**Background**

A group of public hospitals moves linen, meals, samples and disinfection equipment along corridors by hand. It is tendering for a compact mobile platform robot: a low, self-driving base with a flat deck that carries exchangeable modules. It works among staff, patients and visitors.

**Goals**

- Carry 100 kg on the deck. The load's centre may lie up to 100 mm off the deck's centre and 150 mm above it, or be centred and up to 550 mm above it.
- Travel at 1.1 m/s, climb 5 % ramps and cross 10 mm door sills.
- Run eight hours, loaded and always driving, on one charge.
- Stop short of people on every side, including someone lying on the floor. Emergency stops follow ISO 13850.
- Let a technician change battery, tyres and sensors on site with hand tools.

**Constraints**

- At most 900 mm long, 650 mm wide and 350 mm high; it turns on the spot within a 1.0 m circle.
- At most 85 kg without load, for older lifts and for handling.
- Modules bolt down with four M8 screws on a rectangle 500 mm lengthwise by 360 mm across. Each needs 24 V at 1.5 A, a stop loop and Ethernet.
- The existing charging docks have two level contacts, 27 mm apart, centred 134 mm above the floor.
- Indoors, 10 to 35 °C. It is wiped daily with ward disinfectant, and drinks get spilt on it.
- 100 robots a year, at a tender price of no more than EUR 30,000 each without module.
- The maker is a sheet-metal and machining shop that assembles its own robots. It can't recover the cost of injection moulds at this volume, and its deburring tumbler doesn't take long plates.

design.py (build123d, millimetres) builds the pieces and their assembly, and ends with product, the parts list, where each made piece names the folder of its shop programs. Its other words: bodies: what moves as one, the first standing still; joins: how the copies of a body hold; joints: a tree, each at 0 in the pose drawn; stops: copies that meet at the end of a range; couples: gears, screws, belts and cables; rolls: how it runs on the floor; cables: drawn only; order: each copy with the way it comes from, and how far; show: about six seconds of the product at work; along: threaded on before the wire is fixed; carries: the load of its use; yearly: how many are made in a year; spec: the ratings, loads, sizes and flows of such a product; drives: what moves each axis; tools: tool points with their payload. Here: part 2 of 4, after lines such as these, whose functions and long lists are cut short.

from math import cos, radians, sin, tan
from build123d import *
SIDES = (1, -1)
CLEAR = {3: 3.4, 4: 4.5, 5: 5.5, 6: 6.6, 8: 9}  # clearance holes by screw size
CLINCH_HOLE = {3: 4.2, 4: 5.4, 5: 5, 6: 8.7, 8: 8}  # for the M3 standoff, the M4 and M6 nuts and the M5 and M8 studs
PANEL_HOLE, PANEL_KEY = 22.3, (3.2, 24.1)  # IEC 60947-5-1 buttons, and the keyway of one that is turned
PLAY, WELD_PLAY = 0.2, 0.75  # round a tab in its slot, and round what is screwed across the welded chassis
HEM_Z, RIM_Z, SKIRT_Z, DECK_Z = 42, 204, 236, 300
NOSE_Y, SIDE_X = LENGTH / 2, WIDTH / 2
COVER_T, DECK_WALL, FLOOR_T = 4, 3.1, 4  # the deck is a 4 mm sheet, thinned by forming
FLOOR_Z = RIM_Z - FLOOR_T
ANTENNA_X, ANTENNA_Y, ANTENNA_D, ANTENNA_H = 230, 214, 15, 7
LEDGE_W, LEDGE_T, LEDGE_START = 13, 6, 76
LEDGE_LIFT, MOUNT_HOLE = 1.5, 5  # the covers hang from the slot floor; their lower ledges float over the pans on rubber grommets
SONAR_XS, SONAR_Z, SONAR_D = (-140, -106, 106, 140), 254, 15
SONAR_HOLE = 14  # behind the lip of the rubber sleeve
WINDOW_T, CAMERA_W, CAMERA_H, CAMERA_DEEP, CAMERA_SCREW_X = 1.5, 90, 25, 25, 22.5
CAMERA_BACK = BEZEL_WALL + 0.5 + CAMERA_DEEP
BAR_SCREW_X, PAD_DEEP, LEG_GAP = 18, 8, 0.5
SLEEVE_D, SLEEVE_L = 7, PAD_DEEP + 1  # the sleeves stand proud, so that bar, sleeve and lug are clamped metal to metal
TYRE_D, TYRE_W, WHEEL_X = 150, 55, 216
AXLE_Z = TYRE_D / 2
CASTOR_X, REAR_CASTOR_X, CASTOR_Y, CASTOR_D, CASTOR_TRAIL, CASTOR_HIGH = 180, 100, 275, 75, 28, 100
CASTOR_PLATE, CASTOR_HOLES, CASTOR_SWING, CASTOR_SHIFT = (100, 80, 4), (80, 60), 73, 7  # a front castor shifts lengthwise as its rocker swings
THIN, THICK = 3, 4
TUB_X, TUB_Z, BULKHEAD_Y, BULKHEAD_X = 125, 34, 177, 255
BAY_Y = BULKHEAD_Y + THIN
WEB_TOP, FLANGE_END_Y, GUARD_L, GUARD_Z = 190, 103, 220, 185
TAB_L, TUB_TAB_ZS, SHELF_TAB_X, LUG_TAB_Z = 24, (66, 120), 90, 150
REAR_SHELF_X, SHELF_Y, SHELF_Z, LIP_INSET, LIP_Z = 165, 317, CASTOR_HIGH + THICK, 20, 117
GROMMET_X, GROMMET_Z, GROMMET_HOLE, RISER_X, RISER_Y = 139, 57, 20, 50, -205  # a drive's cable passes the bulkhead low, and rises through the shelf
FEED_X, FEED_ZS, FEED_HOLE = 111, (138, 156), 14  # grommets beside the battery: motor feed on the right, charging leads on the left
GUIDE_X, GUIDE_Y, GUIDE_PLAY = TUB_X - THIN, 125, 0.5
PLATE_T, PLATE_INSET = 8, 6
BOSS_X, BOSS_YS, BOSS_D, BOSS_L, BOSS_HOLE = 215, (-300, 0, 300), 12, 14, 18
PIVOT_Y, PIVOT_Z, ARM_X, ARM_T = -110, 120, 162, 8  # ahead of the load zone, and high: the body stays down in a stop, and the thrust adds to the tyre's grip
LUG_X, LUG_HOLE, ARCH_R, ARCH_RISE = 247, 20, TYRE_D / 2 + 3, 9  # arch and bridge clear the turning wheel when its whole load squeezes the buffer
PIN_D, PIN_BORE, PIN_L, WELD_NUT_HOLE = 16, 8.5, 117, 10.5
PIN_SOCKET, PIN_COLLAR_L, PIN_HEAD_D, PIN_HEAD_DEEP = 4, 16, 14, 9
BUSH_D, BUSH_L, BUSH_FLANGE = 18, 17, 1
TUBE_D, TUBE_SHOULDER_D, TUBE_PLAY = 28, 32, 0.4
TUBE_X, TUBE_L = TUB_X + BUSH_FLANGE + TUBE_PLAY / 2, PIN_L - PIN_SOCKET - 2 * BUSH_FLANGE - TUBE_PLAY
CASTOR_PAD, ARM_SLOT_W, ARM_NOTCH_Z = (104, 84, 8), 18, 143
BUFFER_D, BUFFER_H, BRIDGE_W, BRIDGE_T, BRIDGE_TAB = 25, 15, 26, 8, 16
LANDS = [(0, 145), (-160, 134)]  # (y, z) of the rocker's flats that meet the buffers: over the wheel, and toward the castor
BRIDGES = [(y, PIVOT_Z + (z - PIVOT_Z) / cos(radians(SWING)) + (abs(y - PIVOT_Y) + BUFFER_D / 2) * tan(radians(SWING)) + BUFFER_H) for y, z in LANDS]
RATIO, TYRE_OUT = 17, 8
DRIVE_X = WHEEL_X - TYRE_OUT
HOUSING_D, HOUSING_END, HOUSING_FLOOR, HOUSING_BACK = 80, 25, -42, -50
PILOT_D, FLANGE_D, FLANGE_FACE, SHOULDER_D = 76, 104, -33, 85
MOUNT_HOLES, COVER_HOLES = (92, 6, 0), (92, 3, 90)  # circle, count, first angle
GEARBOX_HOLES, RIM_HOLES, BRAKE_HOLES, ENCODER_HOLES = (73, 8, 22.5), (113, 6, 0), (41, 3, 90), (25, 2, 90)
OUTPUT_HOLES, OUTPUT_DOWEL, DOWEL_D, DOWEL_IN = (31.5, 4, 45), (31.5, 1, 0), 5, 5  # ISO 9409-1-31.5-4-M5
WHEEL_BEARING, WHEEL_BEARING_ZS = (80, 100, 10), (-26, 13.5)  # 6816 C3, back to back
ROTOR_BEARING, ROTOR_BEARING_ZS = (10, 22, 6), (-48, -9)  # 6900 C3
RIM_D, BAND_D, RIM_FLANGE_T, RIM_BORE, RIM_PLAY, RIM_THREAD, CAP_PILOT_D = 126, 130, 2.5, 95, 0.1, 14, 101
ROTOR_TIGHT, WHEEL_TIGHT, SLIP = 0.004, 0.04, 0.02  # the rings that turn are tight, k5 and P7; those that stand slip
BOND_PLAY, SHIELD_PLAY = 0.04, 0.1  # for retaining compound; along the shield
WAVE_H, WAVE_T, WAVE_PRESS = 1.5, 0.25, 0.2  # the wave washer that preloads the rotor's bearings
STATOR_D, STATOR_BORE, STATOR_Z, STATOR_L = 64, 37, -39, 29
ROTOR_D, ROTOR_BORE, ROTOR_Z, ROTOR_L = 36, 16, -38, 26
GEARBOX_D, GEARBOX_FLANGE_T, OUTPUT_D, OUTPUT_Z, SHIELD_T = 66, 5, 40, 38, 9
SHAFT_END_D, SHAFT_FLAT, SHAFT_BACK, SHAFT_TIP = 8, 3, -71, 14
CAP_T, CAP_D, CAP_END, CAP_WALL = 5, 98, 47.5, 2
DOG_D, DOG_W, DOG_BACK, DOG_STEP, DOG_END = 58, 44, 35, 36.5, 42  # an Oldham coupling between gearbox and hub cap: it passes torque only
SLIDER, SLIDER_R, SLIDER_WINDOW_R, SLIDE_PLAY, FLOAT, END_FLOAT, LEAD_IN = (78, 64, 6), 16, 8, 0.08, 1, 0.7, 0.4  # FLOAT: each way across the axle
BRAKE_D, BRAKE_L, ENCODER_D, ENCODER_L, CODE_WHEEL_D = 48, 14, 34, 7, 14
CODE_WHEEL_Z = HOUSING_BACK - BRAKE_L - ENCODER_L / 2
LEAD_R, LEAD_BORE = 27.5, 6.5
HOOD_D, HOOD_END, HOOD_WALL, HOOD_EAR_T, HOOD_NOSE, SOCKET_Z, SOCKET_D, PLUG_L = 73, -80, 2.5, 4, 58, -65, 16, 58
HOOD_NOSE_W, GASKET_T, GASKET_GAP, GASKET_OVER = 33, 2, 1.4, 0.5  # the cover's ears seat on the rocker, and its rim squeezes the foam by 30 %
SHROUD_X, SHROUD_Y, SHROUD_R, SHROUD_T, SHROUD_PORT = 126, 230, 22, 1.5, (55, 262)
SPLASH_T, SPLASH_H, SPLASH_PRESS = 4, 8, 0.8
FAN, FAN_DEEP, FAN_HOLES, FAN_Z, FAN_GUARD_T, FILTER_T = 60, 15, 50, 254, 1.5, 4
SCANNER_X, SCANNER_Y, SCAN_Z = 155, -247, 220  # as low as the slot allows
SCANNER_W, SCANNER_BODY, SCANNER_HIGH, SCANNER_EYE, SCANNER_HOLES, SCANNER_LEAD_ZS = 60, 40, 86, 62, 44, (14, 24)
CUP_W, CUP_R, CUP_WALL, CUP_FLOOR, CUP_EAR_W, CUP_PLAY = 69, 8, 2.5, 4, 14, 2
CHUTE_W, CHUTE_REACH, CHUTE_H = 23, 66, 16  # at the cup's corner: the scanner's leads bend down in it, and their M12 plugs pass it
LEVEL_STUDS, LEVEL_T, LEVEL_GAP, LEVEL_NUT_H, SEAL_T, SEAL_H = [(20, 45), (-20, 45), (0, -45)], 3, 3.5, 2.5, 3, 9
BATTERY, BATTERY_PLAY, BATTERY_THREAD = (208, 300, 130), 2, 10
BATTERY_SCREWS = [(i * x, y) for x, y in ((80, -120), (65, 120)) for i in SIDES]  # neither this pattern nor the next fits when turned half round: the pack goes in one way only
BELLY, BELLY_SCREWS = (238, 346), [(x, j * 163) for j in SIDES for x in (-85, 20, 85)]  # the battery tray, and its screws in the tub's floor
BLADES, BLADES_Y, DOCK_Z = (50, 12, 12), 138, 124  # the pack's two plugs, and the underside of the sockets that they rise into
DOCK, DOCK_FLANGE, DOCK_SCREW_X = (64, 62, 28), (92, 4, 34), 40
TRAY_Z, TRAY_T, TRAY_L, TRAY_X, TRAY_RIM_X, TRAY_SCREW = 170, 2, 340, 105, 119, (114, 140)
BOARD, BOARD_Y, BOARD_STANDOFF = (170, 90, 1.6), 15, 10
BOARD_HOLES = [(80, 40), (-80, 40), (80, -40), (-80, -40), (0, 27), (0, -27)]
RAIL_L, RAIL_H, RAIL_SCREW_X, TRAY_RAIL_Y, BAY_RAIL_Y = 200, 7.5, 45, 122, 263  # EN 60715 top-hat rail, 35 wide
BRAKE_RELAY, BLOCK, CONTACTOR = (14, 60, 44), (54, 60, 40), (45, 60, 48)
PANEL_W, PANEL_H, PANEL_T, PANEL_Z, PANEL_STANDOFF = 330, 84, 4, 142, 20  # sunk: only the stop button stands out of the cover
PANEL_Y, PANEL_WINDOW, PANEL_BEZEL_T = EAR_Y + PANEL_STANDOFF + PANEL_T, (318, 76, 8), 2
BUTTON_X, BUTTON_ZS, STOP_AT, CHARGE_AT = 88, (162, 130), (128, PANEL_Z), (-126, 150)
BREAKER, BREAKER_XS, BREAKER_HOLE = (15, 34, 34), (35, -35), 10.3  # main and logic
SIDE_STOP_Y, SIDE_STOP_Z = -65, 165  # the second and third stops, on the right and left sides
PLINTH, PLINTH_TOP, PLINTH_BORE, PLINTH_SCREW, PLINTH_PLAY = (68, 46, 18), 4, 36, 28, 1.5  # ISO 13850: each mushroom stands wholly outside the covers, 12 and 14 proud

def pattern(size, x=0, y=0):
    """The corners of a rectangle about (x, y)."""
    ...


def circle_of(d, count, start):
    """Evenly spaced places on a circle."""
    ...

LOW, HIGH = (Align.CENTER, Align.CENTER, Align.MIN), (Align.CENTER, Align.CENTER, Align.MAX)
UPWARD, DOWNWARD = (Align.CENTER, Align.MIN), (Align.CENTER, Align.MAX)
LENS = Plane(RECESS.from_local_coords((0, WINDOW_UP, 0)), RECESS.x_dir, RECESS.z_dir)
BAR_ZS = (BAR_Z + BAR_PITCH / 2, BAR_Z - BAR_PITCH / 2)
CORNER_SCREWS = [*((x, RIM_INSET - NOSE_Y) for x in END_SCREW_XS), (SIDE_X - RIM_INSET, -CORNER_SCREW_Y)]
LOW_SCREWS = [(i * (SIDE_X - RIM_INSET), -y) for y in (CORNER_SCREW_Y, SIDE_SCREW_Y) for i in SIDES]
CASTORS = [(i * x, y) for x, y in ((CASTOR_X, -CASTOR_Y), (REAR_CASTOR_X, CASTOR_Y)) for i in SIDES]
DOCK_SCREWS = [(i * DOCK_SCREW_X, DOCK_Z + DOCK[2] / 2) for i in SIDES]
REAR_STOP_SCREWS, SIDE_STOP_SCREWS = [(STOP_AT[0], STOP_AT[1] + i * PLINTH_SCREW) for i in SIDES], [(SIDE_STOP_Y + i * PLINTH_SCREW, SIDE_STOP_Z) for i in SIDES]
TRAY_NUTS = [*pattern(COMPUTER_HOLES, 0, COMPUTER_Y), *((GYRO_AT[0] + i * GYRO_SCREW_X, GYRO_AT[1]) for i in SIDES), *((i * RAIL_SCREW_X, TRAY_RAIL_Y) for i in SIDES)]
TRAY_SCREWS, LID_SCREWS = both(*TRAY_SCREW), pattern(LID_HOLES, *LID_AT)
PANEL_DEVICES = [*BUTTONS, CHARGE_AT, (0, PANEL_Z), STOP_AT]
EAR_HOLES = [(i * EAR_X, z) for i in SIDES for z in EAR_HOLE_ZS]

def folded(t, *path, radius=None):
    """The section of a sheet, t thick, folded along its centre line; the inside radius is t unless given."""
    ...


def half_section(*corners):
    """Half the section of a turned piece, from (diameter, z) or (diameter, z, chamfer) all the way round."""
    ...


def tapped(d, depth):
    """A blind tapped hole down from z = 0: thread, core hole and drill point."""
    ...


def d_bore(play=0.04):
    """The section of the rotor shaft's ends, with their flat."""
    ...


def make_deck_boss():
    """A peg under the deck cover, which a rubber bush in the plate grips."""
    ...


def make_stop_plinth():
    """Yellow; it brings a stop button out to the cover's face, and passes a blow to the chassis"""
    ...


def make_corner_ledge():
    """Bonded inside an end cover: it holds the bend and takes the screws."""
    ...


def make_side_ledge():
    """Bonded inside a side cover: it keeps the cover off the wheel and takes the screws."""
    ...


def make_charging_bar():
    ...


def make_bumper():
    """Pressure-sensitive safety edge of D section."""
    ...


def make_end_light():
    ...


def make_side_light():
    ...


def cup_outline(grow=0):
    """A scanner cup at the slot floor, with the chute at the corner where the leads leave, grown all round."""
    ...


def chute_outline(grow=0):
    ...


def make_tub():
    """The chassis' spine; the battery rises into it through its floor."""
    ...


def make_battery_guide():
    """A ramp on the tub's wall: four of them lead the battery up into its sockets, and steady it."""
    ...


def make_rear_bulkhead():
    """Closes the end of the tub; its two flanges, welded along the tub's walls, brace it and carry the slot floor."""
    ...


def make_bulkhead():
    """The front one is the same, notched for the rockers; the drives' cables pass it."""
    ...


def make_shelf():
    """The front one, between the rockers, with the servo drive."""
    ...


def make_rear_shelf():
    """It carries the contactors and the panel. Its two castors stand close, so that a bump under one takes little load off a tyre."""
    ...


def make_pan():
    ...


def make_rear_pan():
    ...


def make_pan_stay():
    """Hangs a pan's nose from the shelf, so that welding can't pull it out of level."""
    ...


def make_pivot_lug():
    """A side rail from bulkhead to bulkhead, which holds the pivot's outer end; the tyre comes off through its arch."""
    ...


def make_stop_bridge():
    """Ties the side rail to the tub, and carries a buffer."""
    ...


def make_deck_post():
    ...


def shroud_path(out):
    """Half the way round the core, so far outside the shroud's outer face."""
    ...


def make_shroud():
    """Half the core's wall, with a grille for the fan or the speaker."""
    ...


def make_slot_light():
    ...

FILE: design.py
def make_splash_strip():
    """Closes the gap under the shroud against spills, and against the fan's air."""
    with BuildPart() as strip:
        section = folded(SPLASH_T, *shroud_path(-SHROUD_T - SPLASH_T / 2), radius=SHROUD_R - SHROUD_T - SPLASH_T)
        extrude(Plane.XY.offset(RIM_Z - SPLASH_PRESS) * section, SPLASH_H, dir=(0, 0, 1))
    return strip.part


def make_tray():
    """Hangs in the slot floor's well."""
    x, z, rim = TRAY_X - TRAY_T / 2, TRAY_Z - TRAY_T / 2, RIM_Z + TRAY_T / 2
    with BuildPart() as tray:
        extrude(Plane.XZ * folded(TRAY_T, (-TRAY_RIM_X, rim), (-x, rim), (-x, z), (x, z), (x, rim), (TRAY_RIM_X, rim)), TRAY_L / 2, both=True)
        with Locations(*TRAY_SCREWS):
            Hole(CLEAR[4] / 2)
        with Locations(*TRAY_NUTS):
            Hole(CLINCH_HOLE[4] / 2)
        with Locations((0, BOARD_Y)), Locations(*BOARD_HOLES):
            Hole(CLINCH_HOLE[3] / 2)
    return tray.part


def make_scanner_cup():
    """Hangs through the slot floor on three studs: it is levelled, and lifted out with its scanner, from above."""
    rim, inside = RIM_Z + LEVEL_GAP - SCAN_Z + SCANNER_EYE, CUP_W - 2 * CUP_WALL
    with BuildPart() as cup:
        with BuildSketch(Plane.XY.offset(-CUP_FLOOR)):
            RectangleRounded(CUP_W, CUP_W, CUP_R)
        extrude(amount=CUP_FLOOR + rim + LEVEL_T)
        extrude(Pos(0, 0, rim + LEVEL_T) * cup_outline(), -CHUTE_H)
        with BuildSketch(Plane.XY.offset(rim)):
            for x, y in LEVEL_STUDS:
                with Locations((x, y / 2)):
                    SlotCenterToCenter(abs(y), CUP_EAR_W, rotation=90)
            with Locations(*LEVEL_STUDS):
                Circle(CLEAR[5] / 2, mode=Mode.SUBTRACT)
        extrude(amount=LEVEL_T)
        with BuildSketch():
            RectangleRounded(inside, inside, CUP_R - CUP_WALL)
        extrude(amount=rim + LEVEL_T, mode=Mode.SUBTRACT)
        extrude(chute_outline(-CUP_WALL), rim + LEVEL_T, mode=Mode.SUBTRACT)  # open from floor to rim: the scanner is lowered with its leads on
        with Locations(*pattern((SCANNER_HOLES, SCANNER_HOLES))):
            Hole(CLEAR[3] / 2, CUP_FLOOR)
    return cup.part


def make_scanner_seal():
    """Foam tape round the cup; the slot floor's opening squeezes it by a third."""
    with BuildPart() as seal:
        with BuildSketch():
            add(cup_outline(SEAL_T))
            add(cup_outline(), mode=Mode.SUBTRACT)
        extrude(amount=SEAL_H / 2, both=True)
    return seal.part


def make_rear_panel():
    """Thick enough for a blow on a stop button."""
    with BuildPart() as panel:
        with BuildSketch(Plane.XZ.offset(-PANEL_Y)):
            with Locations((0, PANEL_Z)):
                RectangleRounded(PANEL_W, PANEL_H, 6)
            with Locations(*PANEL_DEVICES):
                Circle(PANEL_HOLE / 2, mode=Mode.SUBTRACT)
            with Locations((0, PANEL_Z)):
                Rectangle(PANEL_KEY[0], PANEL_KEY[1] - PANEL_HOLE / 2, align=UPWARD, mode=Mode.SUBTRACT)
            with Locations(*EAR_HOLES):
                Circle(CLEAR[5] / 2, mode=Mode.SUBTRACT)
            with Locations(*[(x, PANEL_Z) for x in BREAKER_XS]):
                Circle(BREAKER_HOLE / 2, mode=Mode.SUBTRACT)
            with Locations(*REAR_STOP_SCREWS):
                Circle(2, mode=Mode.SUBTRACT)  # M4
        extrude(amount=PANEL_T)
    return panel.part


def make_interface_board():
    with BuildPart() as board:
        with BuildSketch():
            RectangleRounded(*BOARD[:2], 3)
            with Locations(*BOARD_HOLES):
                Circle(1.6, mode=Mode.SUBTRACT)
        extrude(amount=BOARD[2])
    return board.part


# Suspension


def on_axle(holes):
    """A circle of a hub drive's holes, in the side view."""
    return [(v, AXLE_Z + u) for u, v in circle_of(*holes)]


def make_swing_arm():
    """The rocker: the drive behind its pivot, the castor's pad ahead; it reaches past the drive cover's nose, and closes it. x of the sketch runs along the robot."""
    (wheel_y, wheel_land), (castor_y, castor_land) = LANDS
    pad_y, pad_z, nose_y, nose_z = CASTOR_PAD[1] / 2 + PLAY - CASTOR_Y, CASTOR_HIGH + CASTOR_PAD[2], -HOOD_NOSE - 5, AXLE_Z - HOOD_NOSE_W / 2 - 5
    belly = [(-30, nose_z - 20), (nose_y, nose_z), (nose_y - 12, CASTOR_HIGH - 10), (PIVOT_Y, CASTOR_HIGH - 4), (pad_y, CASTOR_HIGH), (pad_y, pad_z), (-CASTOR_Y - 30, pad_z)]
    back = [(-CASTOR_Y - 30, pad_z + 6), (pad_y, castor_land), (castor_y + 20, castor_land), (PIVOT_Y, wheel_land + 4), (wheel_y - 24, wheel_land), (wheel_y + 18, wheel_land), (45, AXLE_Z + 30)]
    with BuildPart() as arm:
        with BuildSketch(Plane.YZ):
            Polygon(*back[::-1], *belly[::-1], align=None)
            with Locations((-CASTOR_Y, pad_z)):
                Rectangle(TAB_L, CASTOR_PAD[2] - 1, align=DOWNWARD)
            with Locations((0, AXLE_Z)):
                Circle(FLANGE_D / 2 + 3)
                Circle(PILOT_D / 2, mode=Mode.SUBTRACT)
            with Locations((PIVOT_Y, PIVOT_Z)):
                Circle(TUBE_D / 2 + 0.1, mode=Mode.SUBTRACT)
            with Locations(*on_axle(MOUNT_HOLES)):
                Circle(CLEAR[5] / 2, mode=Mode.SUBTRACT)
            with Locations(*on_axle(COVER_HOLES)):
                Circle(2, mode=Mode.SUBTRACT)  # M4
        extrude(amount=ARM_T / 2, both=True)
    return arm.part


def make_castor_pad():
    with BuildPart() as pad:
        with BuildSketch():
            RectangleRounded(*CASTOR_PAD[:2], 10)
            with Locations((ARM_X - CASTOR_X, 0)):
                Rectangle(ARM_T + 2 * PLAY, TAB_L + 2 * PLAY, mode=Mode.SUBTRACT)
        extrude(amount=CASTOR_PAD[2])
        with Locations(*pattern(CASTOR_HOLES)):
            Hole(4)  # M8
    return pad.part


TUBE_STEP = ARM_X - ARM_T / 2 - TUBE_X  # the arm stops on this shoulder
TUBE_SECTION = [(BUSH_D, 0, 0.5), (TUBE_SHOULDER_D, 0, 0.5), (TUBE_SHOULDER_D, TUBE_STEP), (TUBE_D, TUBE_STEP), (TUBE_D, TUBE_L, 1), (BUSH_D, TUBE_L, 0.5)]
PIN_SECTION = [(PIN_BORE, 0), (PIN_D, 0, 1), (PIN_D, PIN_L, 1), (PIN_BORE, PIN_L)]
PIN_COLLAR_SECTION = [
    (PIN_D + SLIP, 0, 0.3), (LUG_HOLE - 0.04, 0, 0.4), (LUG_HOLE - 0.04, PIN_COLLAR_L, 0.5), (PIN_HEAD_D, PIN_COLLAR_L), (PIN_HEAD_D, PIN_COLLAR_L - PIN_HEAD_DEEP),
    (PIN_BORE, PIN_COLLAR_L - PIN_HEAD_DEEP), (PIN_BORE, PIN_SOCKET), (PIN_D + SLIP, PIN_SOCKET)]


def make_pivot_tube():
    with BuildPart() as tube:
        revolve(half_section(*TUBE_SECTION), Axis.Z)
    return tube.part


def make_pivot_pin():
    """Goes in endwise through the side rail and is clamped to the tub by one bolt, so that a whole rocker drops out."""
    with BuildPart() as pin:
        revolve(half_section(*PIN_SECTION), Axis.Z)
    return pin.part


def make_pivot_collar():
    """Centres the pin in the side rail, and slides in it: the width between rail and tub needn't be true."""
    with BuildPart() as collar:
        revolve(half_section(*PIN_COLLAR_SECTION), Axis.Z)
    return collar.part


# Hub drive

STOP_BORE = 18.5  # behind a rotor bearing: it touches the outer ring only
ROTOR_SEAT_BORE, ROTOR_SEAT_D = ROTOR_BEARING[1] + SLIP / 2, ROTOR_BEARING[0] + ROTOR_TIGHT
WHEEL_SEAT_BORE, WHEEL_SEAT_D = WHEEL_BEARING[1] - WHEEL_TIGHT, WHEEL_BEARING[0] - SLIP
HOUSING_SECTION = [
    (STOP_BORE, HOUSING_BACK), (PILOT_D - 0.05, HOUSING_BACK, 0.8), (PILOT_D - 0.05, HOUSING_FLOOR), (FLANGE_D, HOUSING_FLOOR, 0.5), (FLANGE_D, FLANGE_FACE, 0.5),
    (SHOULDER_D, FLANGE_FACE), (SHOULDER_D, WHEEL_BEARING_ZS[0]), (WHEEL_SEAT_D, WHEEL_BEARING_ZS[0]), (WHEEL_SEAT_D, HOUSING_END, 0.6),
    (GEARBOX_D, HOUSING_END, 0.5), (GEARBOX_D, -SHIELD_T), (STATOR_D, -SHIELD_T, 0.3), (STATOR_D, STATOR_Z), (STATOR_D - 2, STATOR_Z), (STATOR_D - 2, HOUSING_FLOOR),
    (ROTOR_SEAT_BORE, HOUSING_FLOOR, 0.4), (ROTOR_SEAT_BORE, ROTOR_BEARING_ZS[0]), (STOP_BORE, ROTOR_BEARING_ZS[0])]
WAVE_Z, SHIELD_BACK = ROTOR_BEARING_ZS[1] + ROTOR_BEARING[2], SHIELD_PLAY - SHIELD_T
SHIELD_SECTION = [  # trapped between the housing's step and the gearbox
    (ROTOR_SEAT_BORE, SHIELD_BACK, 0.4), (GEARBOX_D - SLIP, SHIELD_BACK, 0.3), (GEARBOX_D - SLIP, 0, 0.5), (STOP_BORE - 2, 0), (STOP_BORE - 2, WAVE_Z + WAVE_H), (ROTOR_SEAT_BORE, WAVE_Z + WAVE_H)]
COLLAR_D, COLLAR_Z = 13, HOUSING_FLOOR + 1.5
SHAFT_SECTION = [
    (0, SHAFT_BACK), (SHAFT_END_D, SHAFT_BACK, 0.5), (SHAFT_END_D, HOUSING_BACK + 1), (ROTOR_SEAT_D, HOUSING_BACK + 1, 0.4), (ROTOR_SEAT_D, HOUSING_FLOOR),
    (COLLAR_D, HOUSING_FLOOR), (COLLAR_D, COLLAR_Z), (ROTOR_BORE + 4, COLLAR_Z), (ROTOR_BORE + 4, ROTOR_Z), (ROTOR_BORE - BOND_PLAY, ROTOR_Z), (ROTOR_BORE - BOND_PLAY, STATOR_Z + STATOR_L, 0.5),
    (COLLAR_D, STATOR_Z + STATOR_L), (COLLAR_D, -SHIELD_T), (ROTOR_SEAT_D, -SHIELD_T), (ROTOR_SEAT_D, WAVE_Z + 1, 0.4), (SHAFT_END_D, WAVE_Z + 1), (SHAFT_END_D, SHAFT_TIP, 0.5), (0, SHAFT_TIP)]
SHAFT_FLATS = [(SHAFT_BACK, HOUSING_BACK), (0, SHAFT_TIP)]
HUB_BACK, TYRE_BACK, HUB_FACE = WHEEL_BEARING_ZS[0] - 1, TYRE_OUT - TYRE_W / 2, TYRE_OUT + TYRE_W / 2
HUB_WEB, BEARING_END = WHEEL_BEARING_ZS[0] + WHEEL_BEARING[2], WHEEL_BEARING_ZS[1] + WHEEL_BEARING[2]
HUB_SECTION = [  # each bearing goes into a short seat from its own end, against the web between them
    (WHEEL_SEAT_BORE, HUB_BACK, 0.8), (RIM_D - RIM_PLAY, HUB_BACK, 0.5), (RIM_D - RIM_PLAY, HUB_FACE, 1), (CAP_PILOT_D, HUB_FACE, 0.8), (CAP_PILOT_D, HOUSING_END), (WHEEL_SEAT_BORE, BEARING_END),
    (WHEEL_SEAT_BORE, WHEEL_BEARING_ZS[1]), (RIM_BORE, WHEEL_BEARING_ZS[1]), (RIM_BORE, HUB_WEB), (WHEEL_SEAT_BORE, HUB_WEB)]
CAP_BORE, CAP_FLOOR, CAP_RECESS, CAP_BACK, RIM_FACE = 90, DOG_STEP, 44, HOUSING_END + 2, HUB_FACE + CAP_T
CAP_SECTION = [  # the spigot stays clear of the bearing, and the recess of the dog's screws
    (0, CAP_END - CAP_WALL), (CAP_RECESS, CAP_END - CAP_WALL), (CAP_RECESS, CAP_FLOOR), (CAP_BORE, CAP_FLOOR), (CAP_BORE, CAP_BACK), (CAP_PILOT_D - 0.05, CAP_BACK, 0.5), (CAP_PILOT_D - 0.05, HUB_FACE),
    (RIM_D - 2 * RIM_PLAY, HUB_FACE), (RIM_D - 2 * RIM_PLAY, RIM_FACE, 0.8), (CAP_D, RIM_FACE), (CAP_D, CAP_END, 3), (0, CAP_END)]
DOG_HOLE = 16
DOG_SECTION = [(DOG_HOLE, OUTPUT_Z), (OUTPUT_D + 0.05, OUTPUT_Z), (OUTPUT_D + 0.05, DOG_BACK, 0.3), (DOG_D, DOG_BACK, 0.3), (DOG_D, DOG_END, 0.5), (DOG_HOLE, DOG_END)]
SLIDER_WINDOW, CAP_POCKET = (DOG_D + 2 * FLOAT, DOG_W + SLIDE_PLAY), (SLIDER[0] + SLIDE_PLAY, SLIDER[1] + 2 * FLOAT, SLIDER[2] + END_FLOAT)


def make_motor_housing():
    """The wheel's fixed axle: motor and gearbox lie inside it, and the wheel bearings sit on it."""
    with BuildPart() as housing:
        revolve(half_section(*HOUSING_SECTION), Axis.Z)
        with Locations(Plane.XY.offset(HOUSING_END)), Locations(*circle_of(*GEARBOX_HOLES)):
            add(tapped(3, 8), mode=Mode.SUBTRACT)
        with Locations(Plane.XY.offset(FLANGE_FACE)), Locations(*circle_of(*MOUNT_HOLES)):
            Hole(2.5, FLANGE_FACE - HOUSING_FLOOR)  # M5
        with Locations(Plane.XY.offset(HOUSING_BACK)):
            with Locations(*circle_of(*BRAKE_HOLES)):
                Cylinder(1.5, HOUSING_FLOOR - HOUSING_BACK, align=LOW, mode=Mode.SUBTRACT)  # M3
            with Locations((0, -LEAD_R)):
                Cylinder(LEAD_BORE / 2, HOUSING_FLOOR - HOUSING_BACK, align=LOW, mode=Mode.SUBTRACT)
    return housing.part


def make_bearing_shield():
    with BuildPart() as shield:
        revolve(half_section(*SHIELD_SECTION), Axis.Z)
    return shield.part


def make_rotor_shaft():
    with BuildPart() as shaft:
        revolve(half_section(*SHAFT_SECTION), Axis.Z)
        for start, end in SHAFT_FLATS:
            with Locations((SHAFT_FLAT + SHAFT_END_D / 2, 0, start)):
                Box(SHAFT_END_D, SHAFT_END_D, end - start, align=LOW, mode=Mode.SUBTRACT)
    return shaft.part


def make_wheel_hub():
    with BuildPart() as hub:
        revolve(half_section(*HUB_SECTION), Axis.Z)
        with Locations(Plane.XY.offset(HUB_FACE)), Locations(*circle_of(*RIM_HOLES)):
            add(tapped(5, RIM_THREAD), mode=Mode.SUBTRACT)
    return hub.part


def make_drive_dog():
    """Its recess fits the gearbox's flange, ISO 9409-1-31.5-4-M5; its two flats drive the slider, which the ledges beside them keep off the gearbox."""
    with BuildPart() as dog:
        revolve(half_section(*DOG_SECTION), Axis.Z)
        with Locations(*[(0, i * (DOG_W + DOG_D) / 2, DOG_STEP) for i in SIDES]):
            Box(DOG_D, DOG_D, DOG_END - DOG_STEP, align=LOW, mode=Mode.SUBTRACT)
        with Locations(*circle_of(*OUTPUT_HOLES)):
            Hole(CLEAR[5] / 2)
        with Locations(*circle_of(*OUTPUT_DOWEL)):
            Hole((DOWEL_D + SLIP) / 2)
    return dog.part


def make_coupling_slider():
    """Greased; it slides one way on the dog and the other way in the hub cap, so that the wheel's loads stay on the wheel bearings."""
    with BuildPart() as slider:
        with BuildSketch():
            RectangleRounded(*SLIDER[:2], SLIDER_R)
            RectangleRounded(*SLIDER_WINDOW, SLIDER_WINDOW_R, mode=Mode.SUBTRACT)
        extrude(amount=SLIDER[2])
        chamfer(slider.edges().filter_by(Plane.XY), LEAD_IN)
    return slider.part


def make_hub_cap():
    """Takes the slider's torque out to the hub and the tyre's rim, and keeps the grease in."""
    with BuildPart() as cap:
        revolve(half_section(*CAP_SECTION), Axis.Z)
        with BuildSketch(Plane.XY.offset(CAP_FLOOR)):
            RectangleRounded(*CAP_POCKET[:2], SLIDER_R)
        extrude(amount=CAP_POCKET[2], mode=Mode.SUBTRACT)
        with Locations(*circle_of(*RIM_HOLES)):
            Hole(CLEAR[5] / 2)
    return cap.part


def hood_outline(inset):
    with BuildSketch() as outline:
        Circle(HOOD_D / 2 - inset)
        Rectangle(HOOD_NOSE_W - 2 * inset, HOOD_NOSE - inset, align=DOWNWARD)
    return outline.sketch


def make_drive_cover():
    """Over brake and encoder, with a nose for the socket."""
    with BuildPart() as hood:
        extrude(Pos(0, 0, HOOD_END) * hood_outline(0), HOUSING_BACK - HOOD_END)
        fillet(hood.edges().group_by(Axis.Z)[0], 2)
        with BuildSketch(Plane.XY.offset(HOUSING_BACK)):
            with PolarLocations(COVER_HOLES[0] / 2 - 5, COVER_HOLES[1], COVER_HOLES[2]):
                SlotCenterToCenter(10, 11)
        extrude(amount=-HOOD_EAR_T)
        extrude(Pos(0, 0, HOOD_END + HOOD_WALL) * hood_outline(HOOD_WALL), HOUSING_BACK - HOOD_END, mode=Mode.SUBTRACT)
        extrude(Pos(0, 0, HOUSING_BACK) * hood_outline(-2 * GASKET_OVER), -GASKET_GAP, mode=Mode.SUBTRACT)
        with Locations(*circle_of(*COVER_HOLES)):
            Hole(CLEAR[4] / 2)
        with Locations(Plane.XZ.offset(HOOD_NOSE)), Locations((0, SOCKET_Z)):
            Hole(SOCKET_D / 2 + 0.2, HOOD_WALL)
    return hood.part


def make_drive_gasket():
    """Closed-cell foam under the drive cover's whole rim."""
    with BuildPart() as gasket:
        with BuildSketch(Plane.XY.offset(HOUSING_BACK)):
            add(hood_outline(-GASKET_OVER))
            add(hood_outline(HOOD_WALL + GASKET_OVER), mode=Mode.SUBTRACT)
        extrude(amount=-GASKET_T)
    return gasket.part


# Bought parts, to their catalogue sizes


def make_screw(standard, d, length):
    key = {3: 2.5, 4: 3, 5: 4, 8: 6}[d] if standard == "ISO4762" else {3: 2, 4: 2.5, 5: 3, 6: 4, 8: 5}[d]
    if standard == "ISO4762":
        across = {3: 5.5, 4: 7, 5: 8.5, 8: 13}[d]
        head, top = [(d, 0), (across, 0), (across, d, 0.1 * d), (0, d)], d
    elif standard == "ISO7380":
        across, top = {3: 5.7, 4: 7.6, 5: 9.5, 6: 10.5, 8: 14}[d], 0.55 * d
        head = [(d, 0), (across, 0), (across, 0.15 * top), (0.88 * across, 0.45 * top), (0.5 * across, top), (0, top)]
    else:
        head, top = [(d, -0.62 * d), (2.24 * d, 0), (0, 0)], 0
    with BuildPart() as screw:
        revolve(half_section((0, -length), (d, -length, 0.1 * d), *head), Axis.Z)
        with BuildSketch(Plane.XY.offset(top)):
            RegularPolygon(key / 2, 6, major_radius=False)
        extrude(amount=-0.4 * d, mode=Mode.SUBTRACT)
    return screw.part


def make_nut(d, flats, high, collar=0):
    with BuildPart() as nut:
        with BuildSketch():
            RegularPolygon(flats / 2, 6, major_radius=False)
        extrude(amount=high)
        if collar:
            Cylinder(0.45 * flats, high + collar, align=LOW)
        Hole(d / 2)
    return nut.part


def make_weld_nut():
    with BuildPart() as nut:
        add(make_nut(8, 14, 6.5))
        add(make_ring(8, (WELD_NUT_HOLE - 0.1, -0.9, 0)))
    return nut.part


def make_edge_guard():
    with BuildPart() as guard:
        with Locations((0, 0, 1)):
            Box(GUARD_L, THIN + 2, 7, align=HIGH)
        Box(GUARD_L, THIN, 7, align=HIGH, mode=Mode.SUBTRACT)
    return guard.part


def make_wave_washer():
    """Three waves, 2.5 high when free; it is drawn only a little higher than its room"""
    low, high = WAVE_T / 2 - WAVE_PRESS - 0.13, WAVE_H - WAVE_T / 2 + 0.13
    with BuildPart() as washer:
        extrude(Plane.YZ * folded(WAVE_T, *[(4.9 * k, z) for k, z in zip((-3, -2, -1, 1, 2, 3), (high, low) * 3)], radius=2.5), ROTOR_BEARING[1] / 2, both=True)
        add(make_ring(17.5, (ROTOR_BEARING[1] - 0.4, -1, WAVE_H + 1)), mode=Mode.INTERSECT)
    return washer.part


def make_ring(bore, *steps):
    """A washer, insert, bush, grommet or rod: steps of (diameter, from z, to z) round one bore."""
    with BuildPart() as ring:
        for d, start, end in steps:
            with Locations((0, 0, start)):
                Cylinder(d / 2, end - start, align=LOW)
        if bore:
            Hole(bore / 2)
    return ring.part


def make_sleeve(bore, outside, start, end):
    """A ring with broken edges."""
    with BuildPart() as sleeve:
        revolve(half_section((bore, start, 0.3), (outside, start, 0.3), (outside, end, 0.3), (bore, end, 0.3)), Axis.Z)
    return sleeve.part


def make_bearing(bore, outside, wide, split):
    pitch, ball = (bore + outside) / 4, 0.14 * (outside - bore)
    with BuildPart() as inner:
        add(make_sleeve(bore, split, 0, wide))
        with Locations((0, 0, wide / 2)):
            Torus(pitch, ball + 0.02, mode=Mode.SUBTRACT)
    with BuildPart() as outer:
        add(make_sleeve(split + 0.2, outside, 0, wide))
        with Locations((0, 0, wide / 2)):
            Torus(pitch, ball)
    return inner.part, outer.part


def make_tyre():
    """The tread, which comes cast on its steel rim."""
    with BuildPart() as tyre:
        revolve(half_section((BAND_D, -TYRE_W / 2), (TYRE_D, -TYRE_W / 2), (TYRE_D, TYRE_W / 2), (BAND_D, TYRE_W / 2)), Axis.Z)
        fillet(tyre.edges().filter_by(GeomType.CIRCLE).group_by(SortBy.RADIUS)[-1], 2)
    return tyre.part


def make_tyre_band():
    """The tyre's steel rim: it slides over the hub, and its flange is screwed on from outside."""
    with BuildPart() as band:
        revolve(half_section((RIM_D, TYRE_BACK, 0.5), (BAND_D, TYRE_BACK), (BAND_D, RIM_FACE + RIM_FLANGE_T, 1.5), (CAP_D + 2, RIM_FACE + RIM_FLANGE_T), (CAP_D + 2, RIM_FACE), (RIM_D, RIM_FACE)), Axis.Z)
        with Locations(*circle_of(*RIM_HOLES)):
            Hole(CLEAR[5] / 2)
    return band.part


def make_stator():
    """Twelve teeth between two end windings; the coils aren't drawn"""
    with BuildPart() as stator:
        add(make_sleeve(STATOR_BORE, STATOR_D - BOND_PLAY, STATOR_Z, STATOR_Z + STATOR_L))
        with Locations((0, 0, STATOR_Z + STATOR_L / 2)), PolarLocations(STATOR_BORE / 2 + 3, 12):
            Box(10, 2, STATOR_L - 8, mode=Mode.SUBTRACT)
    return stator.part


def make_gearbox_case():
    with BuildPart() as case:
        flange = HOUSING_END + GEARBOX_FLANGE_T
        revolve(half_section((15, 0), (GEARBOX_D - 0.05, 0, 0.5), (GEARBOX_D - 0.05, HOUSING_END), (SHOULDER_D, HOUSING_END), (SHOULDER_D, flange), (60, flange), (60, flange + 4),
                             (OUTPUT_D + 0.4, flange + 4), (OUTPUT_D + 0.4, flange), (55, flange), (55, 3), (15, 3)), Axis.Z)
        with Locations(*circle_of(*GEARBOX_HOLES)):
            Hole(CLEAR[3] / 2)
    return case.part


def make_gearbox_output():
    """The planet carriers and the output flange."""
    with BuildPart() as output:
        revolve(half_section((15, 3.5), (54, 3.5), (54, 29.5), (OUTPUT_D, 29.5), (OUTPUT_D, OUTPUT_Z), (0, OUTPUT_Z), (0, 18.5), (15, 18.5)), Axis.Z)
        with Locations(Plane.XY.offset(OUTPUT_Z)):
            with Locations(*circle_of(*OUTPUT_HOLES)):
                Hole(2.5, 9)
            with Locations(*circle_of(*OUTPUT_DOWEL)):
                Hole(DOWEL_D / 2, DOWEL_IN)
    return output.part


def make_shaft_hub(*steps):
    """A sun pinion, brake disc or code wheel on the rotor shaft's flat."""
    with BuildPart() as hub:
        add(make_ring(0, *steps))
        extrude(d_bore(), 100, both=True, mode=Mode.SUBTRACT)
    return hub.part

def make_code_wheel():
    with BuildPart() as wheel:
        add(make_shaft_hub((CODE_WHEEL_D, CODE_WHEEL_Z - 3, CODE_WHEEL_Z + 3)))
        with Locations(Plane.YZ.offset(CODE_WHEEL_D / 2)), Locations((0, CODE_WHEEL_Z)):
            Hole(1.5, CODE_WHEEL_D / 2 - 1)  # M3, for a set screw on the flat
    return wheel.part


def make_brake():
    back = HOUSING_BACK - BRAKE_L
    with BuildPart() as brake:
        revolve(half_section((14.6, back), (BRAKE_D, back, 0.5), (BRAKE_D, HOUSING_BACK), (14.6, HOUSING_BACK), (14.6, -52), (35, -52), (35, -55), (14.6, -55)), Axis.Z)
        with Locations(*circle_of(*BRAKE_HOLES)):
            Hole(CLEAR[3] / 2)
        with Locations(Plane.XY.offset(back)), Locations(*circle_of(*ENCODER_HOLES)):
            Cylinder(1.5, 6.5, align=LOW, mode=Mode.SUBTRACT)
    return brake.part


def make_encoder():
    with BuildPart() as encoder:
        with Locations((0, 0, HOUSING_BACK - BRAKE_L)):
            Cylinder(ENCODER_D / 2, ENCODER_L, align=HIGH)
            Hole(7.3)
            with Locations(*circle_of(*ENCODER_HOLES)):
                Hole(CLEAR[3] / 2)
        with Locations((ENCODER_D / 4, 0, CODE_WHEEL_Z)):
            Cylinder(CLEAR[3] / 2, ENCODER_D / 2, rotation=(0, 90, 0), mode=Mode.SUBTRACT)  # reaches the set screw
    return encoder.part


def make_castor_plate():
    with BuildPart() as plate:
        with BuildSketch(Plane.XY.offset(CASTOR_HIGH)):
            RectangleRounded(*CASTOR_PLATE[:2], 10)
            with Locations(*pattern(CASTOR_HOLES)):
                Circle(CLEAR[8] / 2, mode=Mode.SUBTRACT)
        extrude(amount=-CASTOR_PLATE[2])
        add(make_ring(0, (60, 90, 96), (20, 84, 90), (30, 81, 84)))
    return plate.part


def make_castor_fork():
    """The swivel head, with one leg between the twin wheels."""
    with BuildPart() as fork:
        add(make_ring(0, (62, 78, 89.9)))
        with BuildSketch(Plane.YZ):
            Polygon((-24, 78), (CASTOR_TRAIL - 10, CASTOR_D / 2 - 7), (CASTOR_TRAIL + 12, CASTOR_D / 2), (28, 78), align=None)
            with Locations((CASTOR_TRAIL, CASTOR_D / 2)):
                Circle(13)
        extrude(amount=5, both=True)
        add(make_ring(0, (20.1, 84.1, 90), (30.2, 80.9, 84.1)), mode=Mode.SUBTRACT)
        with Locations(Plane.YZ), Locations((CASTOR_TRAIL, CASTOR_D / 2)):
            Hole(6.05)
    return fork.part


def make_castor_wheels():
    with BuildPart() as wheels:
        with Locations((0, 0, 15.2), (0, 0, -15.2)):
            Cylinder(CASTOR_D / 2, 20)
        fillet(wheels.edges().filter_by(GeomType.CIRCLE), 4)
        with Locations((0, 0, 25.2), (0, 0, -25.2)):
            Cylinder(CASTOR_D / 2 - 10, 6, mode=Mode.SUBTRACT)
        Cylinder(6, 50)
    return wheels.part


def make_battery():
    """A plug stands in a notch at each end: charging and CAN in front, load behind. The fuses of both lie inside the case."""
    with BuildPart() as battery:
        Box(*BATTERY, align=LOW)
        fillet(battery.edges().filter_by(Axis.Z), 6)
        with Locations(*[(0, j * BATTERY[1] / 2, DOCK_Z - TUB_Z - 0.5) for j in SIDES]):
            Box(DOCK[0] + 12, 52, BATTERY[2], align=LOW, mode=Mode.SUBTRACT)
        with Locations(*[(0, j * BLADES_Y, DOCK_Z - TUB_Z - 0.5) for j in SIDES]):
            Box(*BLADES, align=LOW)
        chamfer(battery.edges(Select.LAST).group_by(Axis.Z)[-1], BATTERY_PLAY)
        with Locations(*[(0, j * 85, BATTERY[2]) for j in SIDES]):
            Box(100, 50, 20, align=HIGH, mode=Mode.SUBTRACT)
            Box(100, 12, 6, align=HIGH)  # two sunk handles
        with Locations(*BATTERY_SCREWS):
            Cylinder(3, BATTERY_THREAD, align=LOW, mode=Mode.SUBTRACT)
    return battery.part


def make_battery_socket():
    """A blind-mate socket that opens downward, and reaches through its bulkhead; its contacts float in the housing"""
    with BuildPart() as socket:
        with Locations((0, -BLADES_Y, DOCK_Z)):
            with Locations((0, BLADES[1] - 2 - DOCK[1] / 2)):
                Box(*DOCK, align=LOW)
            Box(BLADES[0] + 0.4, BLADES[1] + 0.4, BLADES[2], align=LOW, mode=Mode.SUBTRACT)
        with Locations((0, -BAY_Y - DOCK_FLANGE[1] / 2, DOCK_Z + DOCK[2] / 2)):
            Box(*DOCK_FLANGE)
        with Locations(Plane.XZ.offset(BAY_Y)), Locations(*DOCK_SCREWS):
            Hole(CLEAR[4] / 2)
    return socket.part


def make_flanged_case(size, screws, flange_t, fins=0):
    """An electronic unit that is screwed down by its base flange."""
    with BuildPart() as case:
        Box(*size, align=LOW)
        fillet(case.edges().filter_by(Axis.Z), 3)
        Box(2 * screws[0][0] + 12, size[1] - 6, flange_t, align=LOW)
        with Locations(*screws):
            Hole(CLEAR[4] / 2)
        if fins:
            with Locations((0, 0, size[2])), GridLocations(size[0] / (fins + 1), 0, fins, 1):
                Box(5, size[1], 10, align=HIGH, mode=Mode.SUBTRACT)
    return case.part


def make_rail():
    with BuildPart() as rail:
        with BuildSketch(Plane.YZ):
            half = [(13.5, 0), (13.5, RAIL_H - 1), (17.5, RAIL_H - 1), (17.5, RAIL_H), (12.5, RAIL_H), (12.5, 1)]
            Polygon(*half, *[(-y, z) for y, z in reversed(half)], align=None)
        extrude(amount=RAIL_L / 2, both=True)
        with Locations(*[(i * RAIL_SCREW_X, 0) for i in SIDES]):
            Hole(CLEAR[4] / 2)
    return rail.part


def make_rail_unit(size):
    """A unit that snaps on the rail, with a row of terminals at each end of its top."""
    with BuildPart() as unit:
        with Locations((0, 0, RAIL_H)):
            Box(*size, align=LOW)
            with Locations((0, 0, size[2])):
                Box(size[0] - 4, size[1] - 40, 4, align=LOW)
            with Locations(*[(0, j * size[1] / 2, size[2] - 8) for j in SIDES]), GridLocations(10, 0, max(size[0] // 10, 1), 1):
                Cylinder(min(3, size[0] / 3), 6, rotation=(90, 0, 0), mode=Mode.SUBTRACT)  # wells of the terminal screws
        with BuildSketch(Plane.YZ):
            for j in SIDES:
                Polygon(*[(j * y, z) for y, z in ((17.5, RAIL_H), (17.5, RAIL_H - 1), (16.9, RAIL_H - 1), (17.9, RAIL_H - 3.5), (19.5, RAIL_H - 3.5), (19.5, RAIL_H))][::j], align=None)
        extrude(amount=size[0] / 2, both=True)
    return unit.part


def make_scanner():
    """Its two leads leave by a corner."""
    with BuildPart() as scanner:
        Box(SCANNER_W, SCANNER_W, SCANNER_BODY, align=LOW)
        fillet(scanner.edges().filter_by(Axis.Z), 4)
        revolve(half_section((0, SCANNER_BODY), (SCANNER_W - 1, SCANNER_BODY), (SCANNER_W - 1, SCANNER_BODY + 8), (46, SCANNER_HIGH, 3), (0, SCANNER_HIGH)), Axis.Z)
        with Locations(*pattern((SCANNER_HOLES, SCANNER_HOLES))):
            Cylinder(1.5, 7, align=LOW, mode=Mode.SUBTRACT)
    return scanner.part


def make_camera():
    """Its glass is at z = 0."""
    with BuildPart() as camera:
        with BuildSketch():
            SlotOverall(CAMERA_W, CAMERA_H)
        extrude(amount=-CAMERA_DEEP)
        with Locations((-32, 0), (-17, 0), (11, 0), (32, 0)):
            Hole(4.5, 1.5)
        with Locations(*[(i * CAMERA_SCREW_X, 0, -CAMERA_DEEP) for i in SIDES]):
            Cylinder(1.5, 4.5, align=LOW, mode=Mode.SUBTRACT)
    return camera.part


def make_square_frame(fan):
    """The fan or the speaker: a 60 mm frame with holes on a 50 mm square."""
    with BuildPart() as frame:
        with BuildSketch():
            RectangleRounded(FAN, FAN, 5)
            with Locations(*pattern((FAN_HOLES, FAN_HOLES))):
                Circle(CLEAR[4] / 2, mode=Mode.SUBTRACT)
        extrude(amount=FAN_DEEP)
        if fan:
            Hole(FAN / 2 - 1.5)
            Cylinder(12, FAN_DEEP, align=LOW)
            with Locations((0, 0, FAN_DEEP / 2)), PolarLocations(20, 7):
                Box(18.5, 1.2, 13, rotation=(40, 0, 0))
        else:
            Cone(FAN / 2 - 4, 9, 8, align=LOW, mode=Mode.SUBTRACT)
    return frame.part


def make_fan_guard():
    with BuildPart() as guard:
        with BuildSketch():
            for r in (29, 22, 15, 8):
                Circle(r)
                Circle(r - 1.5, mode=Mode.SUBTRACT)
            with PolarLocations(20, 4, 45):
                Rectangle(26, 1.5)
            with Locations(*pattern((FAN_HOLES, FAN_HOLES))):
                Circle(4)
                Circle(CLEAR[4] / 2, mode=Mode.SUBTRACT)
        extrude(amount=FAN_GUARD_T)
    return guard.part


def make_fan_filter():
    """A frame with a mat in it."""
    with BuildPart() as mat:
        with BuildSketch():
            RectangleRounded(FAN, FAN, 5)
            with Locations(*pattern((FAN_HOLES, FAN_HOLES))):
                Circle(CLEAR[4] / 2, mode=Mode.SUBTRACT)
        extrude(amount=-FILTER_T)
        with BuildSketch():
            Circle(FAN / 2 - 2)
            with GridLocations(4, 0, 13, 1):
                Rectangle(1, FAN, mode=Mode.SUBTRACT)
        extrude(amount=-FILTER_T, mode=Mode.SUBTRACT)
    return mat.part


def make_breaker():
    """Push to reset; its bush passes the panel."""
    with BuildPart() as breaker:
        with Locations((0, 0, -PANEL_T)):
            Box(*BREAKER, align=HIGH)
        add(make_ring(0, (10, -PANEL_T, 6), (6, 6, 11)))
    return breaker.part


def make_stop_button():
    with BuildPart() as button:
        revolve(half_section((0, -42), (21, -42), (21, -12), (22, -12), (22, 0), (44, 0), (44, 2), (28, 2), (28, 9), (40, 10), (40, 16, 2), (0, 18)), Axis.Z)
    return button.part


def make_main_switch():
    with BuildPart() as switch:
        with Locations((0, 0, -PANEL_T)):
            Box(44, 44, 42, align=HIGH)
        add(make_ring(0, (22, -PANEL_T, 8)))
        with Locations((0, -11, -PANEL_T)):
            Box(3, 3.4, PANEL_T - 1, align=LOW)  # key
        with Locations((0, 0, 8)):
            Box(6, 20, 10, align=LOW)
    return switch.part


def make_cable_lug():
    with BuildPart() as lug:
        add(make_ring(4.3, (9, 0, 1)))
        with Locations((7.5, 0, 0)):
            Box(8, 6, 1, align=LOW)
        with Locations((10, 0, 0)):
            Cylinder(3.5, 12, align=LOW)
    return lug.part


# Where the pieces go

UP, DOWN, AHEAD, BEHIND = (0, 0, 1), (0, 0, -1), (0, -1, 0), (0, 1, 0)
HERE, TURNED = Location(), Rot(0, 0, 180)
ENDS = [HERE, TURNED]  # front and rear, or left and right
DRIVES = [Location((i * DRIVE_X, 0, AXLE_Z), (0, i * 90, 0)) for i in SIDES]  # left and right
TUB_FLOOR, TOP_LEDGE_Z, LOW_LEDGE_Z = TUB_Z + THIN, FLOOR_Z - LEDGE_T / 2, HEM_Z + THIN + LEDGE_LIFT + LEDGE_T / 2


def facing(point, way):
    """The place of a screw, nut or fitting whose z points that way."""
    return Plane(point, z_dir=way).location


def level(places, z, way=UP):
    return [facing((x, y, z), way) for x, y in places]


def at_ends(places):
    return [end * place for end in ENDS for place in places]


def in_drives(z, holes=None, way=UP):
    return [drive * place for drive in DRIVES for place in (level(circle_of(*holes), z, way) if holes else [Pos(0, 0, z)])]


def on_pivots(x, way=1):
    """On each rocker's pivot, so far from the middle, facing outward (1) or inward (-1)."""
    return [facing((i * x, PIVOT_Y, PIVOT_Z), (i * way, 0, 0)) for i in SIDES]


def on_panel(places, y=PANEL_Y, way=BEHIND):
    return [facing((x, y, z), way) for x, z in places]


END_RIM = [(i * x, y) for i in SIDES for x, y in CORNER_SCREWS]
SLEEVE_END = SLEEVE_L - NOSE_Y
BAR_SCREWS = [facing((i * BAR_SCREW_X, SLEEVE_END + under, z), BEHIND) for z in BAR_ZS for i, under in zip(SIDES, (0.8, 1))]  # on a washer and on a lug
LUGS = [Plane((-BAR_SCREW_X, SLEEVE_END, z), (1, 0, 0), BEHIND).location for z in BAR_ZS]
PORT = facing((SHROUD_PORT[0], -SHROUD_Y, SHROUD_PORT[1]), AHEAD)
PLINTHS = [Plane((STOP_AT[0], PANEL_Y, STOP_AT[1]), UP, BEHIND).location, *(Plane((i * (LUG_X + THICK), SIDE_STOP_Y, SIDE_STOP_Z), BEHIND, (i, 0, 0)).location for i in (-1, 1))]  # rear, right and left
STOPS = [plinth * Pos(0, 0, PLINTH[2]) for plinth in PLINTHS]
BREAKERS = [Plane((x, PANEL_Y, PANEL_Z), (1, 0, 0), BEHIND).location for x in BREAKER_XS]
GRILLE = Plane((0, SHROUD_T - SHROUD_Y, FAN_Z), (1, 0, 0), BEHIND).location
CAMERA = LENS.offset(CAMERA_DEEP - CAMERA_BACK).location
SOCKET = facing((0, -HOOD_NOSE, SOCKET_Z), AHEAD)
FEED_GROMMETS = [*(facing((i * FEED_X, j * (BULKHEAD_Y + THIN / 2), z), BEHIND) for j in SIDES for i in SIDES for z in FEED_ZS), *(facing((i * (TUB_X - THIN / 2), SIDE_STOP_Y, SIDE_STOP_Z), (1, 0, 0)) for i in (-1, 1))]

if __name__ == "__main__":
    corner_ledge, side_ledge, bumper, splash_strip = make_corner_ledge(), make_side_ledge(), make_bumper(), make_splash_strip()
    end_light, side_light, slot_light, shroud = make_end_light(), make_side_light(), make_slot_light(), make_shroud()
    pan_stay, pivot_lug, stop_bridge, battery_guide, deck_post, deck_boss = make_pan_stay(), make_pivot_lug(), make_stop_bridge(), make_battery_guide(), make_deck_post(), make_deck_boss()
    swing_arm, pivot_tube, castor_pad, pivot_pin, pivot_collar = make_swing_arm(), make_pivot_tube(), make_castor_pad(), make_pivot_pin(), make_pivot_collar()
    charging_bar, scanner_cup, scanner_seal, stop_plinth = make_charging_bar(), make_scanner_cup(), make_scanner_seal(), make_stop_plinth()
    drive_dog, slider, drive_gasket = make_drive_dog(), make_coupling_slider(), make_drive_gasket()
    battery_socket, breaker, brake_relay = make_battery_socket(), make_breaker(), make_rail_unit(BRAKE_RELAY)
    housing, shield, shaft, hub, cap = make_motor_housing(), make_bearing_shield(), make_rotor_shaft(), make_wheel_hub(), make_hub_cap()
    drive_cover, tyre, tyre_band, stator, brake, encoder = make_drive_cover(), make_tyre(), make_tyre_band(), make_stator(), make_brake(), make_encoder()
    gearbox_case, gearbox_output, sun = make_gearbox_case(), make_gearbox_output(), make_shaft_hub((14, 1, 18))
    brake_disc, code_wheel, wave_washer = make_shaft_hub((14, -59, -51), (34, -54.8, -52.2)), make_code_wheel(), make_wave_washer()
    bearing_shim, dowel, set_screw = make_ring(HOUSING_D + 0.2, (SHOULDER_D, BEARING_END, HOUSING_END)), make_ring(0, (DOWEL_D, 0, 10)), make_ring(0, (3, -4, 0))
    rotor = make_sleeve(ROTOR_BORE, ROTOR_D, ROTOR_Z, ROTOR_Z + ROTOR_L)
    wheel_inner, wheel_outer = make_bearing(*WHEEL_BEARING, 86)
    rotor_inner, rotor_outer = make_bearing(*ROTOR_BEARING, 13.8)
    bush = make_ring(PIN_D + 0.06, (BUSH_D + 0.05, BUSH_FLANGE - BUSH_L, 0), (24, 0, BUSH_FLANGE))
    buffer, deck_bush = make_ring(0, (BUFFER_D, -BUFFER_H, 0), (6, 0, 10)), make_ring(BOSS_D - 0.6, (BOSS_HOLE - 0.1, 0, PLATE_T))
    cover_grommet = make_ring(3, (8, -LEDGE_LIFT, 0), (MOUNT_HOLE, 0, THIN), (8, THIN, THIN + LEDGE_LIFT))
    castor_plate, castor_fork, castor_wheels = make_castor_plate(), make_castor_fork(), make_castor_wheels()
    scanner, rail, contactor, stop_button, lug = make_scanner(), make_rail(), make_rail_unit(CONTACTOR), make_stop_button(), make_cable_lug()
    sonar = make_ring(0, (SONAR_D, 0, 0.6), (SONAR_HOLE, -DECK_WALL, 0), (22, -20, -DECK_WALL))
    antenna = make_ring(0, (ANTENNA_D, 0, ANTENNA_H), (10, -12, 0))
    socket = make_ring(0, (SOCKET_D, -8, 0), (22, 0, 3), (18, 3, 12), (21, 12, 28), (18, 28, PLUG_L))
    button = make_ring(0, (29, 0, 3), (18, 3, 5), (22, -12, 0), (21, -34, -12))
    inlet = make_ring(0, (29, 0, 3), (24, 3, 9), (22, -12, 0), (21, -28, -12))
    grommet, feed_grommet = make_ring(10, (GROMMET_HOLE, -1.5, 1.5), (22, -3.5, -1.5), (22, 1.5, 3.5)), make_ring(6, (FEED_HOLE, -1.5, 1.5), (15.5, -3, -1.5), (15.5, 1.5, 3))
    shelf_grommet, insert = make_ring(10, (GROMMET_HOLE, -2, 2), (22, -4, -2), (22, 2, 4)), make_ring(3, (4, -5, 0))
    clinch_nut, tub_nut = make_ring(4, (CLINCH_HOLE[4], -0.9, 0), (7.9, 0, 2)), make_ring(6, (CLINCH_HOLE[6], -0.9, 0), (11, 0, 4))
    stud, level_stud, standoff = make_ring(0, (8, 0, 20)), make_ring(0, (5, 0, 15)), make_ring(3, (CLINCH_HOLE[3], 0, BOARD_STANDOFF))
    pillar, ring_nut, socket_nut, m10_nut = make_nut(5, 9, PANEL_STANDOFF), make_nut(22, 26, 4), make_nut(SOCKET_D, 19, 3), make_nut(10, 14, 3)
    m4_nut, m5_nut, m8_nut, m8_washer = make_nut(4, 7, 3.2, 1.8), make_nut(5, 8, LEVEL_NUT_H), make_nut(8, 13, 6.8, 2.4), make_ring(8.4, (21, 0, 4))
    bar_sleeve, bar_washer = make_ring(4.3, (SLEEVE_D, 0, SLEEVE_L)), make_ring(4.3, (9, 0, 0.8))
    weld_nut, edge_guard = make_weld_nut(), make_edge_guard()
    cap_screw = {size: make_screw("ISO4762", *size) for size in ((3, 12), (3, 20), (4, 8), (4, 10), (4, 16), (5, 12), (5, 16), (8, 16), (8, 20), (8, 130))}
    button_screw = {size: make_screw("ISO7380", *size) for size in ((3, 6), (3, 10), (3, 12), (4, 6), (4, 30), (5, 12), (5, 20), (6, 12))}
    sunk_screw = {size: make_screw("ISO10642", *size) for size in ((3, 8), (3, 10), (8, 25))}

    assembly = Compound(children=[
        HERE * make_tub(),  # Tub-1
        HERE * make_bulkhead(),  # Bulkhead-1
        TURNED * make_rear_bulkhead(),  # Rear bulkhead-1
        HERE * make_shelf(),  # Shelf-1
        TURNED * make_rear_shelf(),  # Rear shelf-1
        HERE * make_pan(),  # Pan-1
        TURNED * make_rear_pan(),  # Rear pan-1
        *[end * pan_stay for end in ENDS],  # Pan stay
        *[Pos(i * (LUG_X + THICK / 2), 0, 0) * pivot_lug for i in SIDES],  # Pivot lug
        *[Pos(0, y, z) * side * stop_bridge for side in ENDS for y, z in BRIDGES],  # Stop bridge
        *[Pos(0, j * GUIDE_Y) * side * battery_guide for side in ENDS for j in SIDES],  # Battery guide
        *[place * tub_nut for place in level(BELLY_SCREWS, TUB_FLOOR)],  # Tub nut
        *[facing((i * GROMMET_X, -BULKHEAD_Y - THIN / 2, GROMMET_Z), BEHIND) * grommet for i in SIDES],  # Drive grommet
        *[Pos(i * RISER_X, RISER_Y, SHELF_Z - THICK / 2) * shelf_grommet for i in SIDES],  # Shelf grommet
        *[end * Pos(0, -BULKHEAD_Y - THIN / 2, GUARD_Z) * edge_guard for end in ENDS],  # Edge guard
        *[place * feed_grommet for place in FEED_GROMMETS],  # Feed grommet
        *[place * cover_grommet for place in at_ends(level(LOW_SCREWS, HEM_Z))],  # Cover grommet
        *[Pos(i * ARM_X, 0, 0) * swing_arm for i in SIDES],  # Swing arm
        *[place * pivot_tube for place in on_pivots(TUBE_X)],  # Pivot tube
        *[Pos(x, y, CASTOR_HIGH) * side * castor_pad for (x, y), side in zip(CASTORS[:2], ENDS)],  # Castor pad
        *[place * bush for pair in zip(on_pivots(TUBE_X + TUBE_L), on_pivots(TUBE_X, -1)) for place in pair],  # Pivot bush
        *[place * pivot_pin for place in on_pivots(TUB_X)],  # Pivot pin
        *[place * pivot_collar for place in on_pivots(TUB_X + PIN_L - PIN_SOCKET)],  # Pivot collar
        *[place * weld_nut for place in on_pivots(TUB_X - THIN, -1)],  # Pivot nut
        *[place * cap_screw[8, 130] for place in on_pivots(TUB_X + PIN_L - PIN_SOCKET + PIN_COLLAR_L - PIN_HEAD_DEEP)],  # Pivot bolt
        *[Pos(i * ARM_X, y, z) * buffer for i in SIDES for y, z in BRIDGES],  # Buffer
        *[drive * housing for drive in DRIVES],  # Motor housing
        *[drive * stator for drive in DRIVES],  # Stator
        *[drive * rotor for drive in DRIVES],  # Rotor
        *[drive * shaft for drive in DRIVES],  # Rotor shaft
        *[drive * shield for drive in DRIVES],  # Bearing shield
        *[place * wave_washer for place in in_drives(WAVE_Z)],  # Wave washer
        *[drive * Pos(0, 0, z) * rotor_inner for drive in DRIVES for z in ROTOR_BEARING_ZS],  # Rotor bearing inner ring
        *[drive * Pos(0, 0, z) * rotor_outer for drive in DRIVES for z in ROTOR_BEARING_ZS],  # Rotor bearing outer ring
        *[drive * Pos(0, 0, z) * wheel_inner for drive in DRIVES for z in WHEEL_BEARING_ZS],  # Wheel bearing inner ring
        *[drive * Pos(0, 0, z) * wheel_outer for drive in DRIVES for z in WHEEL_BEARING_ZS],  # Wheel bearing outer ring
        *[drive * bearing_shim for drive in DRIVES],  # Bearing shim
        *[drive * hub for drive in DRIVES],  # Wheel hub
        *[drive * tyre_band for drive in DRIVES],  # Tyre band
        *[place * tyre for place in in_drives(TYRE_OUT)],  # Tyre
        *[drive * gearbox_case for drive in DRIVES],  # Gearbox case
        *[drive * sun for drive in DRIVES],  # Gearbox sun
        *[drive * gearbox_output for drive in DRIVES],  # Gearbox output
        *[place * cap_screw[3, 12] for place in in_drives(HOUSING_END + GEARBOX_FLANGE_T, GEARBOX_HOLES)],  # Gearbox screw
        *[drive * drive_dog for drive in DRIVES],  # Drive dog
        *[place * slider for place in in_drives(DOG_STEP)],  # Coupling slider
        *[place * dowel for place in in_drives(OUTPUT_Z - DOWEL_IN, OUTPUT_DOWEL)],  # Output dowel
        *[drive * cap for drive in DRIVES],  # Hub cap
        *[place * button_screw[5, 20] for place in in_drives(RIM_FACE + RIM_FLANGE_T, RIM_HOLES)],  # Rim screw
        *[place * button_screw[5, 12] for place in in_drives(DOG_END, OUTPUT_HOLES)],  # Output screw
        *[place * cap_screw[5, 16] for place in in_drives(HOUSING_BACK, MOUNT_HOLES, DOWN)],  # Housing screw
        *[drive * brake for drive in DRIVES],  # Brake
        *[drive * brake_disc for drive in DRIVES],  # Brake disc
        *[place * cap_screw[3, 20] for place in in_drives(HOUSING_BACK - BRAKE_L, BRAKE_HOLES, DOWN)],  # Brake screw
        *[drive * encoder for drive in DRIVES],  # Encoder
        *[drive * code_wheel for drive in DRIVES],  # Encoder wheel
        *[drive * facing((CODE_WHEEL_D / 2, 0, CODE_WHEEL_Z), (1, 0, 0)) * set_screw for drive in DRIVES],  # Set screw
